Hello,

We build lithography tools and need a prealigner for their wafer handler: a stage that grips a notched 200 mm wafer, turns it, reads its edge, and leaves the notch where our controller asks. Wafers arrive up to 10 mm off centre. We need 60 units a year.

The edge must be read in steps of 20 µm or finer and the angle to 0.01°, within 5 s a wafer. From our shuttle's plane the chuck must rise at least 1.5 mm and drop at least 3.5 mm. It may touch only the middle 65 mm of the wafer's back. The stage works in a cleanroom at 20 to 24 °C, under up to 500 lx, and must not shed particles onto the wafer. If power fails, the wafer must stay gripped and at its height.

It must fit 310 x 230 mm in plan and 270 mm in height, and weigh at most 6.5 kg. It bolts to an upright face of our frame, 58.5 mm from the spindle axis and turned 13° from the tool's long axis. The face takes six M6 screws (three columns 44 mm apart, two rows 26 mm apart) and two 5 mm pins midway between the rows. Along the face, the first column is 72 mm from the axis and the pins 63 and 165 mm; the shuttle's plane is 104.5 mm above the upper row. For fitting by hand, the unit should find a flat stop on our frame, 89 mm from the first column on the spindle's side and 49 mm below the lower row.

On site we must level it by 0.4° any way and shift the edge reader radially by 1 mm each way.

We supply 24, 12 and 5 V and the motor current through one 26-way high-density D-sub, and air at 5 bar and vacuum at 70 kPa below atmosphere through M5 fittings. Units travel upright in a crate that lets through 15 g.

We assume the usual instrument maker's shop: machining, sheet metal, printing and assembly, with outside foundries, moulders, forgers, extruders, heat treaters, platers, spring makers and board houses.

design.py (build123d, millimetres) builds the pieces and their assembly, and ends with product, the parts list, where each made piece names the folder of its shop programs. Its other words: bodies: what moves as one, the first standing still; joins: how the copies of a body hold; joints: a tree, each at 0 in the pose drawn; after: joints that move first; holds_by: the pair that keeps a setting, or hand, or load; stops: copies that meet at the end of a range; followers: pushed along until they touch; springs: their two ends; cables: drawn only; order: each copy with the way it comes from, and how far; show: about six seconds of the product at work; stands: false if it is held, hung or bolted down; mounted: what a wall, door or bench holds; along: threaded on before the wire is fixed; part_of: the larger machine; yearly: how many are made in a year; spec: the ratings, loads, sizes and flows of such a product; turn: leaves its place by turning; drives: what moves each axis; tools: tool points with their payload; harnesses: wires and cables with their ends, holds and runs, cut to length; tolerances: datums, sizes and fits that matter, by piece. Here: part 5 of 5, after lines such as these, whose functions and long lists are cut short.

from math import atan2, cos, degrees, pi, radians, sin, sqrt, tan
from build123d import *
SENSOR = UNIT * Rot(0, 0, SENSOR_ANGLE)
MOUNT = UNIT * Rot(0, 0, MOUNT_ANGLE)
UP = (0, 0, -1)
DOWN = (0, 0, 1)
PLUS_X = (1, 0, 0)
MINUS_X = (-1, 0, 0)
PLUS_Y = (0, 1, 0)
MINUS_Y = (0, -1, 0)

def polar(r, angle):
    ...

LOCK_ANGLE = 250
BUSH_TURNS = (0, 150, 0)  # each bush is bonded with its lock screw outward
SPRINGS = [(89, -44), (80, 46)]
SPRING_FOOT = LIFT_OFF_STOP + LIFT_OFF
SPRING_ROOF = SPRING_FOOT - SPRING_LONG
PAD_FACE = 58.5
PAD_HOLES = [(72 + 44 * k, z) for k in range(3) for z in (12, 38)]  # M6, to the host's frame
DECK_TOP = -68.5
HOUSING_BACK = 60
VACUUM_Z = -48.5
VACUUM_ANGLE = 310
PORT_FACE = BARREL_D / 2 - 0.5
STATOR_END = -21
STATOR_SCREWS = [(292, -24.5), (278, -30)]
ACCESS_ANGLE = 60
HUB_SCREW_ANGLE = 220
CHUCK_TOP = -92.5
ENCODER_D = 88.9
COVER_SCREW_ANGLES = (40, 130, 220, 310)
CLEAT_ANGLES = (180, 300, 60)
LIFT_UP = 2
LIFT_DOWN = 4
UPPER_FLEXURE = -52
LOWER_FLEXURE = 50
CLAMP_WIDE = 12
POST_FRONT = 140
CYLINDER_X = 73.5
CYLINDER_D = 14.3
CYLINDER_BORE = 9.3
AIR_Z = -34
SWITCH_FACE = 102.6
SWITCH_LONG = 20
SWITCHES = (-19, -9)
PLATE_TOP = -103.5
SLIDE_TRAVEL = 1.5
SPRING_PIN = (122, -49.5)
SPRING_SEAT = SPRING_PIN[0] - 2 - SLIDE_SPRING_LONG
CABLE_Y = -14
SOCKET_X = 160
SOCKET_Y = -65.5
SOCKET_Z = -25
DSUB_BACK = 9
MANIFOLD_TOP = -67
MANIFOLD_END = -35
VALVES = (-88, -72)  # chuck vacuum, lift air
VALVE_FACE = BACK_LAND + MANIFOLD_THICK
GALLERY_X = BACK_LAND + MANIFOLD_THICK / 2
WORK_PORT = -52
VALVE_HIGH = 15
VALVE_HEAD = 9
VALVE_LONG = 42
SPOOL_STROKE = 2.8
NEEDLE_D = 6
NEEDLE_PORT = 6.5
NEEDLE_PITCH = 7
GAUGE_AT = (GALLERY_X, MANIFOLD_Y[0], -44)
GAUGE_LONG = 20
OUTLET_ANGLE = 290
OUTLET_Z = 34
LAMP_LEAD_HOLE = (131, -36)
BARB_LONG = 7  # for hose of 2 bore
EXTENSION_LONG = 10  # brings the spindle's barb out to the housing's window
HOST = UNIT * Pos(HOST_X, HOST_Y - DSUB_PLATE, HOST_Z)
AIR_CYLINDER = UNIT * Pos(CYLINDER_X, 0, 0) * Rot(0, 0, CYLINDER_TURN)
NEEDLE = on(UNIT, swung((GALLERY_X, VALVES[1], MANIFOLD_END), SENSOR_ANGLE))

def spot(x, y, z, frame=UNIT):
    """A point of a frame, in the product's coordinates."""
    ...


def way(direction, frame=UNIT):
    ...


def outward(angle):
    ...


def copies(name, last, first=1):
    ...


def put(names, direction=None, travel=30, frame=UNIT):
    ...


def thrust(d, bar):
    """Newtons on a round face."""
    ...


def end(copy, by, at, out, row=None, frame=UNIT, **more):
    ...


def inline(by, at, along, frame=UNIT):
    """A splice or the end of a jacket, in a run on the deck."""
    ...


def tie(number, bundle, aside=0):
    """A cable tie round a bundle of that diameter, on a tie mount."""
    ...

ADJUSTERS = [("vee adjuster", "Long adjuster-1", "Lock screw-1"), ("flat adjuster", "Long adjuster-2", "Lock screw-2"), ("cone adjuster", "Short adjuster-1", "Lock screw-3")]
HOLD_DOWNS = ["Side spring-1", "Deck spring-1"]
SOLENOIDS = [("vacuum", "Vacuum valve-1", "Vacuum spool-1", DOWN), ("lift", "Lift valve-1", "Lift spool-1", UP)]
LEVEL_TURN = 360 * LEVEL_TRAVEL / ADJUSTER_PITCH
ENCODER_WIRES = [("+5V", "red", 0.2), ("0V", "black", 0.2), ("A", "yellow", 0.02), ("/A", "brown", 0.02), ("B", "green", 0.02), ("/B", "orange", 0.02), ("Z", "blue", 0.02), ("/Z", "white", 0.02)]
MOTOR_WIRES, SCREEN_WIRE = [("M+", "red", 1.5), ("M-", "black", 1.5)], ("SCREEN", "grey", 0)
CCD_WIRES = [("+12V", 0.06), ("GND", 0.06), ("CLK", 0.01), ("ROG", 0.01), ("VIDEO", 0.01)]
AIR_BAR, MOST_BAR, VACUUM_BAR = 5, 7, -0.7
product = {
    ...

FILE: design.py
    "followers": [
        {"joint": "level.slide", "between": ["Ball-3", "Short adjuster-1"], "toward": -1},
        {"joint": "level.turn", "between": ["Vee seat-1", "Ball-1"], "toward": 1},
        {"joint": "tilt", "between": ["Flat seat-1", "Ball-2"], "toward": 1},
        {"joint": "sensor slide", "between": ["Anvil-1", "Micrometer thimble-1"], "toward": -1},
    ],
    "stops": [
        *[{"joint": name, "at": side * LEVEL_TURN, "between": [screw, lock]} for name, screw, lock in ADJUSTERS for side in (-1, 1)],
        {"joint": "lift", "at": LIFT_UP, "between": ["Stop pin-1", "Upper stop-1"]},
        {"joint": "lift", "at": -LIFT_DOWN, "between": ["Stop pin-1", "Lower stop-1"]},
        *[{"joint": "sensor slide", "at": side * SLIDE_TRAVEL, "between": ["Sensor slide-1", "Guide pin-1"]} for side in (-1, 1)],
        *[{"joint": f"{name} valve", "at": at, "between": [spool, body]} for name, body, spool, _ in SOLENOIDS for at in (0, SPOOL_STROKE)],
    ],
    "springs": [
        *[{"copy": name, "from": ["base", spot(*p, SPRING_ROOF)], "to": ["deck", spot(*p, SPRING_FOOT)]} for name, p in zip(HOLD_DOWNS, SPRINGS)],
        *[{"copy": f"Flexure-{k + 1}", "from": ["deck", spot(POST_FRONT + CLAMP_WIDE, 0, z)], "to": ["carriage", spot(HOUSING_BACK - CLAMP_WIDE, 0, z)]} for k, z in enumerate((UPPER_FLEXURE, LOWER_FLEXURE))],
        {"copy": "Slide spring-1", "from": ["deck", spot(SPRING_PIN[0] - 2, SPRING_PIN[1], PLATE_TOP - 2, SENSOR)],
         "to": ["sensor", spot(SPRING_SEAT, SPRING_PIN[1], PLATE_TOP - 2, SENSOR)]},
    ],
    "drives": [
        {"joint": "rotation", "by": ["Motor stator-1", "Motor rotor-1"], "rated": 0.12, "peak": 0.39, "speed": 720, "brake": False},
        {"joint": "lift", "by": ["Cylinder piston-1", "Cylinder body-1"], "rated": thrust(CYLINDER_BORE, AIR_BAR), "peak": thrust(CYLINDER_BORE, MOST_BAR), "speed": 20, "brake": False},
        *[{"joint": f"{name} valve", "by": [body, spool], "rated": 1, "peak": 2, "speed": 200, "brake": False} for name, body, spool, _ in SOLENOIDS],
    ],
    "tools": [{"on": "Chuck-1", "at": spot(0, 0, CHUCK_TOP), "payload_kg": 0.055}],
    "order": [
        put("Base-1"),
        put(copies("Adjuster bush", 3), UP),
        put([*copies("Long adjuster", 2), "Short adjuster-1"], DOWN, 135),
        put(copies("Ball", 3), UP),
        {"group": "instrument", "steps": [
            {"group": "cartridge", "steps": [
                put("Bearing cartridge-1"),
                {"group": "shaft", "steps": [
                    put("Shaft-1"),
                    put(["Bearing outer ring-2", "Bearing inner ring-2"], DOWN, 40),
                    {"group": "seal", "steps": [put("Seal bush-1"), put("Bush O-ring-1", UP), put("Bush O-ring-2", DOWN)]},
                    put("@seal", UP, 50),
                    put(["Bearing outer ring-1", "Bearing inner ring-1"], UP),
                    put("Key-1", PLUS_X),
                ]},
                put("@shaft", UP, 70),
                put("Wave spring-1", UP),
                put("Bearing cap-1", UP),
                put(copies("Cap screw", 4), UP),
                put("Motor rotor-1", DOWN),
                put("Rotor nut-1", DOWN),
            ]},
            put("Spindle housing-1"),
            put(["Stop pin-1", *copies("Flexure dowel", 2)], UP), put(copies("Flexure dowel", 4, 3), DOWN),
            put("Motor can-1", PLUS_Y, 100),
            put("@cartridge", UP, 60),
            put(copies("Flange screw", 4), UP),
            put(copies("Motor screw", 3), DOWN, 50),
            put("Motor stator-1", DOWN, 50),
            *[put(f"Stator screw-{k + 1}", outward(angle)) for k, (angle, _) in enumerate(STATOR_SCREWS)],
            put("Barb extension-1", outward(VACUUM_ANGLE)), put("Barb-1", outward(VACUUM_ANGLE)),
            {"group": "encoder", "steps": [
                put(["Encoder body-1", "Encoder cover-1", "Encoder shaft-1", "Encoder board-1"]),  # it comes closed, with its four screws in
                *[put(f"Encoder screw-{k + 1}", outward(angle)) for k, angle in enumerate(COVER_SCREW_ANGLES)],
                put("Coupling-1", UP),
                put("Coupling screw-2", outward(ACCESS_ANGLE), 8),
            ]},
            put("@encoder", DOWN, 75),
            put("Coupling screw-1", outward(ACCESS_ANGLE), 55),
            *[put(f"Cleat-{k + 1}", outward(angle), 10) for k, angle in enumerate(CLEAT_ANGLES)],
            put(copies("Cleat screw", 3), DOWN, 70),
            put(["Cylinder body-1", "Cylinder piston-1"], UP, 70),
            put("Cylinder nut-1", DOWN, 45),
            {"group": "post", "steps": [
                put("Flexure post-1"),
                put(copies("Flexure dowel", 6, 5) + copies("Post dowel", 2), UP), put(copies("Flexure dowel", 8, 7), DOWN),
                {"group": "stops", "steps": [put("Stop bracket-1"), put(copies("Lift switch", 2), PLUS_X), put(copies("Switch nut", 2), PLUS_X)]},
                put("@stops", MINUS_X),
                put(copies("Bracket screw", 2), PLUS_X),
            ]},
            put("@post", PLUS_X, 45),
            put(copies("Tie mount", 2), MINUS_Y),
            put("Upper stop-1", UP), put("Stop nut-1", UP),
            put("Lower stop-1", DOWN), put("Stop nut-2", DOWN),
            put("Flexure-1", UP), put(["Long clamp bar-1", "Short clamp bar-1"], UP), put(copies("Long bar screw", 3) + copies("Short bar screw", 3), UP),
            put("Flexure-2", DOWN), put(["Long clamp bar-2", "Short clamp bar-2"], DOWN), put(copies("Long bar screw", 6, 4) + copies("Short bar screw", 6, 4), DOWN),
            {"put": ["Piston nut-1"], "path": [way((0, 0, 6)), way((0, -60, 0))]},
            {"group": "deck", "steps": [put("Deck-1"), put(["Cone seat-1", "Flat seat-1", "Vee seat-1", *copies("Tie mount", 6, 5)], DOWN),
                                        put("Tie mount-7", PLUS_X, frame=SENSOR), put("Grommet-1", UP),
                                        *[step for k in (1, 2) for step in ({"group": f"rod {k}", "steps": [put(f"Spring rod-{k}"), put(f"Rod nut-{k}", UP)]}, put(f"@rod {k}", DOWN, 70))]]},
            put("@deck", UP, 160),
            put(copies("Post screw", 4), DOWN, 130),
            put("Stop yoke-1", UP), put(copies("Yoke washer", 3), UP), put(copies("Yoke screw", 3), UP),
            {"group": "chuck", "steps": [put("Chuck hub-1"), put("Shaft O-ring-1", DOWN), put("Chuck O-ring-1", UP), put("Chuck-1", UP), put(copies("Chuck screw", 3), UP)]},
            put("@chuck", UP),
            put("Hub screw-1", outward(HUB_SCREW_ANGLE)),
            {"group": "lamp", "steps": [
                put("Lamp tunnel-1"),
                put(["Light stop-1", "Lens-1", "Mirror-1"], DOWN),
                put(copies("Lamp spacer", 2), MINUS_Y, frame=SENSOR),
                {"group": "lamp board", "steps": [put("Lamp board-1"), put("LED-1", PLUS_Y, frame=SENSOR)]},
                put("@lamp board", MINUS_Y, frame=SENSOR),
                put(copies("Lamp screw", 2), MINUS_Y, frame=SENSOR),
            ]},
            put("@lamp", UP),
            put(copies("Tunnel screw", 3), UP),
            {"group": "sensor foot", "steps": [put("Sensor foot-1"), put(copies("Standoff", 3), UP), put([*copies("Standoff screw", 3), *copies("Sensor dowel", 2), "Tie mount-3"], DOWN)]},
            put("@sensor foot", UP),
            put(copies("Sensor foot screw", 3), UP),
            {"group": "sensor plate", "steps": [
                put("Sensor plate-1"),
                put([*copies("Guide pin", 3), "Micrometer block-1", "Tie mount-4"], UP),
                put(copies("Block screw", 2), DOWN),
            ]},
            put("@sensor plate", UP),
            put(copies("Standoff screw", 6, 4), UP),
            put("Sensor slide-1", UP),
            put("Slide spring-1", UP),  # through the window: one end on its seat, the other pressed back 4.5 and let down in front of the pin
            put("Spring keeper-1", UP), put(copies("Keeper screw", 2), UP),
            put([*copies("Slide washer", 2), "Anvil-1", *copies("Board spacer", 4)], UP),
            put(copies("Slide screw", 2) + copies("Anvil screw", 2), UP),
            put(["Micrometer sleeve-1", "Micrometer thimble-1"], MINUS_X, frame=SENSOR),
            put("Stem screw-1", UP),
            {"group": "CCD board", "steps": [put("CCD board-1"), put(copies("CCD socket strip", 2), DOWN), put("CCD-1", DOWN), put("Grey filter-1", DOWN), put("Red filter-1", DOWN)]},
            put("@CCD board", UP),
            put(copies("Cover post", 4), UP),
            put("Connector bracket-1", MINUS_Y), put(copies("Side screw", 2), MINUS_Y),
            put(["Encoder socket-1", "Encoder plug-1"], MINUS_Y), put(copies("Socket screw", 2), PLUS_X),  # this pair and the host's socket come crimped on their harnesses
            {"group": "host socket", "steps": [put("Host bracket-1"), put(["Host shell-1", "Host insert-1"], MINUS_Y), put(copies("Jack post", 2), PLUS_Y), put(copies("Jack nut", 2), MINUS_Y)]},
            put("@host socket", PLUS_X), put(copies("End screw", 2), PLUS_X),
            {"group": "valves", "steps": [
                put("Manifold-1"), put(["Barb-2", "Restrictor-1"], DOWN), put("Vacuum switch-1", MINUS_Y, frame=SENSOR),
                *[put([body, spool], PLUS_X, frame=SENSOR) for _, body, spool, _ in SOLENOIDS], put(copies("Valve screw", 4), PLUS_X, frame=SENSOR),
            ]},
            put("@valves", PLUS_X, frame=SENSOR), put(copies("Manifold screw", 2), PLUS_X, frame=SENSOR),
            put("Sensor cover-1", UP),
            put(copies("Cover screw", 4), UP),
        ]},
        put("@instrument", UP, 130),
        put(HOLD_DOWNS, DOWN, 40),
        put(copies("Spring cap", 2), DOWN, 40),
        *[put(f"Lock screw-{k}", outward(LOCK_ANGLE + turn), 90) for k, turn in enumerate(BUSH_TURNS, 1)],
        {"group": "foot", "steps": [
            put("Foot bracket-1"), put(copies("Foot dowel", 2), UP), put(["Rest button-1", "Locating tab-1"], DOWN), put(copies("Tab screw", 2), DOWN),
            put("Earth washer-1", MINUS_Y, frame=MOUNT), put("Earth screw-1", MINUS_Y, frame=MOUNT),
        ]},
        put("@foot", DOWN),
        put(copies("Foot screw", 3), DOWN),
    ],
    "show": [
        {"move": {"lift valve": SPOOL_STROKE, "vacuum valve": SPOOL_STROKE}, "seconds": 0.1},
        {"move": {"lift": LIFT_UP}, "seconds": 0.5},
        {"move": {"lift valve": 0, "vacuum valve": 0}, "seconds": 0.1},
        {"move": {"lift": -LIFT_DOWN}, "seconds": 0.8},
        {"light": True, "seconds": 0.3},
        {"move": {"rotation": 360}, "seconds": 2, "steady": True},
        {"move": {"rotation": 230}, "seconds": 0.8},
        {"move": {"lift valve": SPOOL_STROKE}, "seconds": 0.1},
        {"move": {"lift": LIFT_UP}, "seconds": 0.7},
        {"move": {"vacuum valve": SPOOL_STROKE}, "seconds": 0.1},
        {"move": {"micrometer": 720 * SLIDE_TRAVEL}, "seconds": 1},  # a setting, for which the two slide screws are loosened first
    ],
    # The host supplies everything through the 26-way socket. It has to fuse each supply, clamp the valves' coils, and cut the supplies by its stop button and interlocks.
    #   pins 1-8, 11  5 V 0.2 A, the twisted pairs A, B and index, and their screen: Deck harness, encoder connector, Spindle harness
    #   pins 9-10     24 V 1.5 A from the host's servo amplifier to the torque motor: the same way
    #   pins 12-13    24 V 0.12 A and its return, spliced to the two lift switches, the vacuum switch and the two valves: Deck harness
    #   pins 14-18    outputs of the three switches; returns of the vacuum valve and of the lift valve's raising coil, switched by the host: Deck harness
    #   pins 19-23    12 V 60 mA, clock and read-out gate of the CCD board, and its video in a screened lead: Deck harness
    #   pins 24-25    12 V 20 mA for the lamp board, switched by the host: Deck harness
    #   pin 26        return of the lift valve's lowering coil, switched by the host: Deck harness
    # The host feeds the manifold with air at 5 bar and vacuum at -70 kPa. Its stop button leaves both on: without power the latching valve keeps the lift where it is, and the chuck holds the wafer.
    "harnesses": [
        {"name": "Spindle", "after": "Manifold screw-1",
         "ends": {"plug": end("Encoder socket-1", "Micro-Fit 2x6", (SOCKET_X - 31, SOCKET_Y, SOCKET_Z), MINUS_X, DOWN, drawn="Encoder plug-1"),
                  "strip": inline("strip", (103, -56, -8.5), MINUS_X),
                  "encoder": end("Encoder cover-1", "lead", (*polar(ENCODER_D / 2 + 3, OUTLET_ANGLE), OUTLET_Z), UP, outward(OUTLET_ANGLE + 90), pitch=0.8),
                  "motor": end("Motor stator-1", "lead", (*polar(16, OUTLET_ANGLE), STATOR_END + 3), DOWN, outward(OUTLET_ANGLE + 90), pitch=1.5)},
         "holds": {"rim": tie(5, 4, -2.3), "tie": tie(1, 5)},
         "runs": [["plug", 42, spot(121, -63, -11), "rim"],
                  {"via": ["rim", 9, "strip", 53, "tie"], "cover": "sleeve"},
                  ["tie", 54, spot(32, -48, 13), "encoder"],
                  {"via": ["tie", 80, spot(38, -53, 2), spot(26, -48, -8.5), spot(13, -26, -8.5), "motor"], "cover": "twisted"}],
         "cables": [{"kind": "4x2x0.08 screened flex cable grey", "d": 3.4, "from": "strip", "to": "encoder",
                     "cores": [[net, str(k + 1), str(k + 1), colour, amps] for k, (net, colour, amps) in enumerate(ENCODER_WIRES + [SCREEN_WIRE])]}],
         "wires": [*[[net, f"plug.{k + 1}", f"strip.{k + 1}", f"AWG28 PTFE {colour}", amps] for k, (net, colour, amps) in enumerate(ENCODER_WIRES)],
                   *[[net, f"plug.{k + 9}", f"motor.{k + 1}", f"AWG26 PTFE {colour}", amps] for k, (net, colour, amps) in enumerate(MOTOR_WIRES)],
                   ["SCREEN", "plug.11", "strip.9", "AWG28 PTFE grey"]]},
        {"name": "Deck", "after": "Manifold screw-1",
         "ends": {"host": end("Host shell-1", "HD D-sub 26", (0, -DSUB_BACK, 0), MINUS_Y, DOWN, HOST, drawn="Host insert-1"),
                  "socket": end("Connector bracket-1", "Micro-Fit 2x6", (SOCKET_X + 3, SOCKET_Y, SOCKET_Z), PLUS_X, DOWN, drawn="Encoder socket-1"),
                  **{name: end(f"Lift switch-{k + 1}", "lead", (SWITCH_FACE + SWITCH_LONG, 0, SWITCHES[k]), PLUS_X, DOWN, pitch=1) for k, name in enumerate(("up", "down"))},
                  "held": end("Vacuum switch-1", "lead", (GALLERY_X, GAUGE_AT[1] - GAUGE_LONG, GAUGE_AT[2]), MINUS_Y, DOWN, SENSOR, pitch=1),
                  **{name: end(f"{name.title()} valve-1", "lead", (VALVE_FACE + VALVE_HIGH / 2, y, WORK_PORT + VALVE_LONG - VALVE_HEAD), DOWN, PLUS_X, SENSOR, pitch=2)
                     for name, y in zip(("vacuum", "lift"), VALVES)},
                  "plus": inline("splice", (193, -31, 8), PLUS_Y), "minus": inline("splice", (193, -15, 8), PLUS_Y),
                  "strip": inline("strip", (172, CABLE_Y, -107), (-0.87, 0, -0.5), SENSOR),
                  "ccd": {"board": "CCD board-1", "ref": "J1"}, "lamp": {"board": "Lamp board-1", "ref": "J1"}},
         "holds": {"corner": {"at": spot(194, -56, 6), "along": way((-0.75, 0, 0.66))},
                   "inner": {"at": spot(116, -42, 1), "along": way((0.3, -0.4, 0.87))},
                   "valves": {"at": spot(148, -94, 0, SENSOR), "along": way((0.5, 0.8, -0.33), SENSOR)},
                   "switch": {"tie": "Vacuum switch-1", "at": spot(GAUGE_AT[0] + 6.2, GAUGE_AT[1] - GAUGE_LONG / 2, GAUGE_AT[2], SENSOR), "along": way(PLUS_Y, SENSOR)},
                   **{name: {"at": spot(x, -10, z, SENSOR), "along": way((0.83, 0, 0.55), SENSOR)} for name, x, z in (("root", 157, -58.5), ("knee", 167.8, -51.4))},
                   **{name: {"at": spot(186, -16, z, SENSOR), "along": way(UP)} for name, z in (("riser", -60), ("neck", -88))},
                   "rim": tie(6, 3, 2.3), "wall": tie(7, 5, -2), "rear": tie(3, 4.5), "loop": tie(4, 4.5)},
         "runs": [{"via": ["host", 42, spot(198, -54, -10), "corner"], "cover": "sleeve"},
                  {"via": ["corner", 65, spot(181, -62, 13), spot(176, -65, -5), "socket"], "cover": "sleeve"},
                  {"via": ["corner", 36, spot(180, -54, 11), "rim", 58, spot(135, -52, 13), "inner"], "cover": "white ties"},
                  ["inner", 60, spot(130, -16, -17), "up"],
                  ["inner", 55, spot(130, -16, -9), "down"],
                  {"via": ["inner", 100, spot(125, -36, -40), spot(*LAMP_LEAD_HOLE, DECK_TOP), "lamp"], "cover": "twisted"},
                  {"via": ["corner", 26, "plus", 16, "minus", 31, "wall", 32, "valves", 130, spot(158, -62, -4, SENSOR), spot(143, -42, -46, SENSOR), "rear"], "cover": "sleeve"},
                  {"via": ["valves", 57, spot(149, -103, -25, SENSOR), "switch", 35, spot(155, -125, -47, SENSOR), spot(149, -132, -47, SENSOR), "held"], "cover": "sleeve"},
                  {"via": ["valves", 27, "vacuum"], "cover": "twisted"},
                  {"via": ["valves", 36, "lift"], "cover": "twisted"},
                  {"via": ["rear", 17, "root"], "cover": "white ties"},
                  {"via": ["root", 13, "knee"], "cover": "conduit 7"},
                  {"via": ["knee", 22, "riser"], "cover": "white ties"},
                  {"via": ["riser", 28, "neck"], "cover": "conduit 7"},
                  {"via": ["neck", 26, "strip", 11, "loop"], "cover": "sleeve"},
                  ["loop", 28, "ccd"]],
         "cables": [*[{"kind": "2x0.08 twisted pair violet", "d": 1.6, "from": "host", "to": "socket",
                       "cores": [[ENCODER_WIRES[pin - 1][0], str(pin), str(pin), "violet", 0.02] for pin in (first, first + 1)]} for first in (3, 5, 7)],
                    {"kind": "1x0.08 screened cable", "d": 1.8, "from": "host", "to": "strip", "cores": [["VIDEO", "23", "1", "white", 0.01], ["GND", "20", "2", "black", 0.06]]}],
         "wires": [*[[net, f"host.{k + 1}", f"socket.{k + 1}", "AWG26 PTFE violet", amps] for k, (net, _, amps) in enumerate(ENCODER_WIRES + MOTOR_WIRES + [SCREEN_WIRE]) if k not in range(2, 8)],
                   ["+24V", "host.12", "plus.1", "AWG26 PTFE orange", 0.12], ["0V24", "host.13", "minus.1", "AWG26 PTFE violet", 0.03],
                   *[wire for pin, name in enumerate(("up", "down", "held"), 14) for wire in (
                       ["+24V", "plus.1", f"{name}.1", "AWG28 PTFE orange", 0.01], [name.upper(), f"host.{pin}", f"{name}.2", "AWG28 PTFE violet", 0.01],
                       ["0V24", "minus.1", f"{name}.3", "AWG28 PTFE violet", 0.01])],
                   *[wire for pin, name in enumerate(("vacuum", "lift"), 17) for wire in (
                       ["+24V", "plus.1", f"{name}.1", "AWG26 PTFE red", 0.045], [name.upper(), f"host.{pin}", f"{name}.2", "AWG26 PTFE black", 0.045])],
                   *[[net, f"host.{k + 19}", f"ccd.{k + 1}", "AWG24 violet", amps] for k, (net, amps) in enumerate(CCD_WIRES) if net not in ("VIDEO", "GND")],
                   ["VIDEO", "strip.1", "ccd.5", "AWG28 PTFE white", 0.01], ["GND", "strip.2", "ccd.2", "AWG28 PTFE black", 0.06],
                   ["+12V", "host.24", "lamp.1", "AWG24 PTFE violet", 0.02], ["LAMP", "host.25", "lamp.2", "AWG24 PTFE violet", 0.02],
                   ["LOWER", "host.26", "lift.3", "AWG26 PTFE white", 0.045]]},
        {"name": "Vacuum", "after": "Manifold screw-1",
         "ends": {"inlet": end("Barb-2", "fitting", (GALLERY_X, VALVES[0], MANIFOLD_END + BARB_LONG), DOWN, frame=SENSOR),
                  "spindle": end("Barb-1", "fitting", (*polar(PORT_FACE + EXTENSION_LONG + BARB_LONG, VACUUM_ANGLE), VACUUM_Z), outward(VACUUM_ANGLE), after="Barb-1")},
         "holds": {"wall": tie(7, 3, 2.3), "corner": tie(6, 3, -2.3), "rim": tie(5, 3, 2.3), "tie": tie(2, 3)},
         "runs": [["inlet", 65, spot(139, -93, 0, SENSOR), "wall", 79, spot(186, -10, 10), spot(183, -40, 10), "corner", 54, spot(138, -56, 4), "rim", 63, spot(75, -52, -7), "tie", 50, spot(42, -46, -30), "spindle"]],
         "cables": [{"kind": "PU hose 3x2 white", "d": 3, "from": "inlet", "to": "spindle"}]},
        {"name": "Air", "after": "Manifold screw-1",
         "ends": {"inlet": end("Restrictor-1", "fitting", (-NEEDLE_PITCH - NEEDLE_D / 2 - BARB_LONG, 0, NEEDLE_PORT), MINUS_X, frame=NEEDLE),
                  "cylinder": end("Cylinder body-1", "fitting", (0, -CYLINDER_D / 2 - BARB_LONG, AIR_Z), MINUS_Y, frame=AIR_CYLINDER)},
         "runs": [["inlet", 73, spot(110, 43, -28), "cylinder"]],
         "cables": [{"kind": "PU hose 3x2 white", "d": 3, "from": "inlet", "to": "cylinder"}]},
    ],
    "spec": {
        "grams": 5200,
        "size": [240, 273, 203], "wafer": 200, "rpm": 120, "volts": 24, "watts": 40, "bar": AIR_BAR, "mbar": 310, "range_c": [20, 24],
        "vacuum": ["Chuck-1", "Chuck hub-1", "Shaft-1", "Seal bush-1", "Bearing cartridge-1", "Manifold-1"],
        "work": [{"drive": "lift", "by": "fluid", "out": "lift", "travel": LIFT_UP + LIFT_DOWN, "newtons": 24, "rated": thrust(CYLINDER_BORE, AIR_BAR)}],  # carriage, spindle and wafer weigh 20 N
        "loads": [{"in": "Manifold-1", "bar": MOST_BAR}, {"in": "Cylinder body-1", "bar": MOST_BAR}],
        "flows": [{"of": "air", "bar": VACUUM_BAR, "in": spot(GALLERY_X, VALVES[0], MANIFOLD_TOP + 2, SENSOR), "out": spot(0, 0, CHUCK_TOP + 2),
                   "open": {"vacuum valve": 0}, "shut": {"vacuum valve": SPOOL_STROKE}, "bore": 1.5},
                  {"of": "air", "bar": AIR_BAR, "in": spot(GALLERY_X, VALVES[1], MANIFOLD_TOP + 2, SENSOR), "out": spot(CYLINDER_X, 0, AIR_Z),
                   "open": {"lift valve": SPOOL_STROKE}, "shut": {"lift valve": 0}}],
        "mates": [["Chuck-1", "wafer chuck 200", spot(0, 0, CHUCK_TOP), way(UP)],  # a centre chuck: the wafer's edge must overhang it
                  *[["Manifold-1", "M5", spot(GALLERY_X, y, MANIFOLD_TOP, SENSOR), way(UP)] for y in VALVES],
                  ["Base-1", "M6", spot(PAD_HOLES[0][0], PAD_FACE, PAD_HOLES[0][1], MOUNT), way(PLUS_Y, MOUNT)]],
    },
}
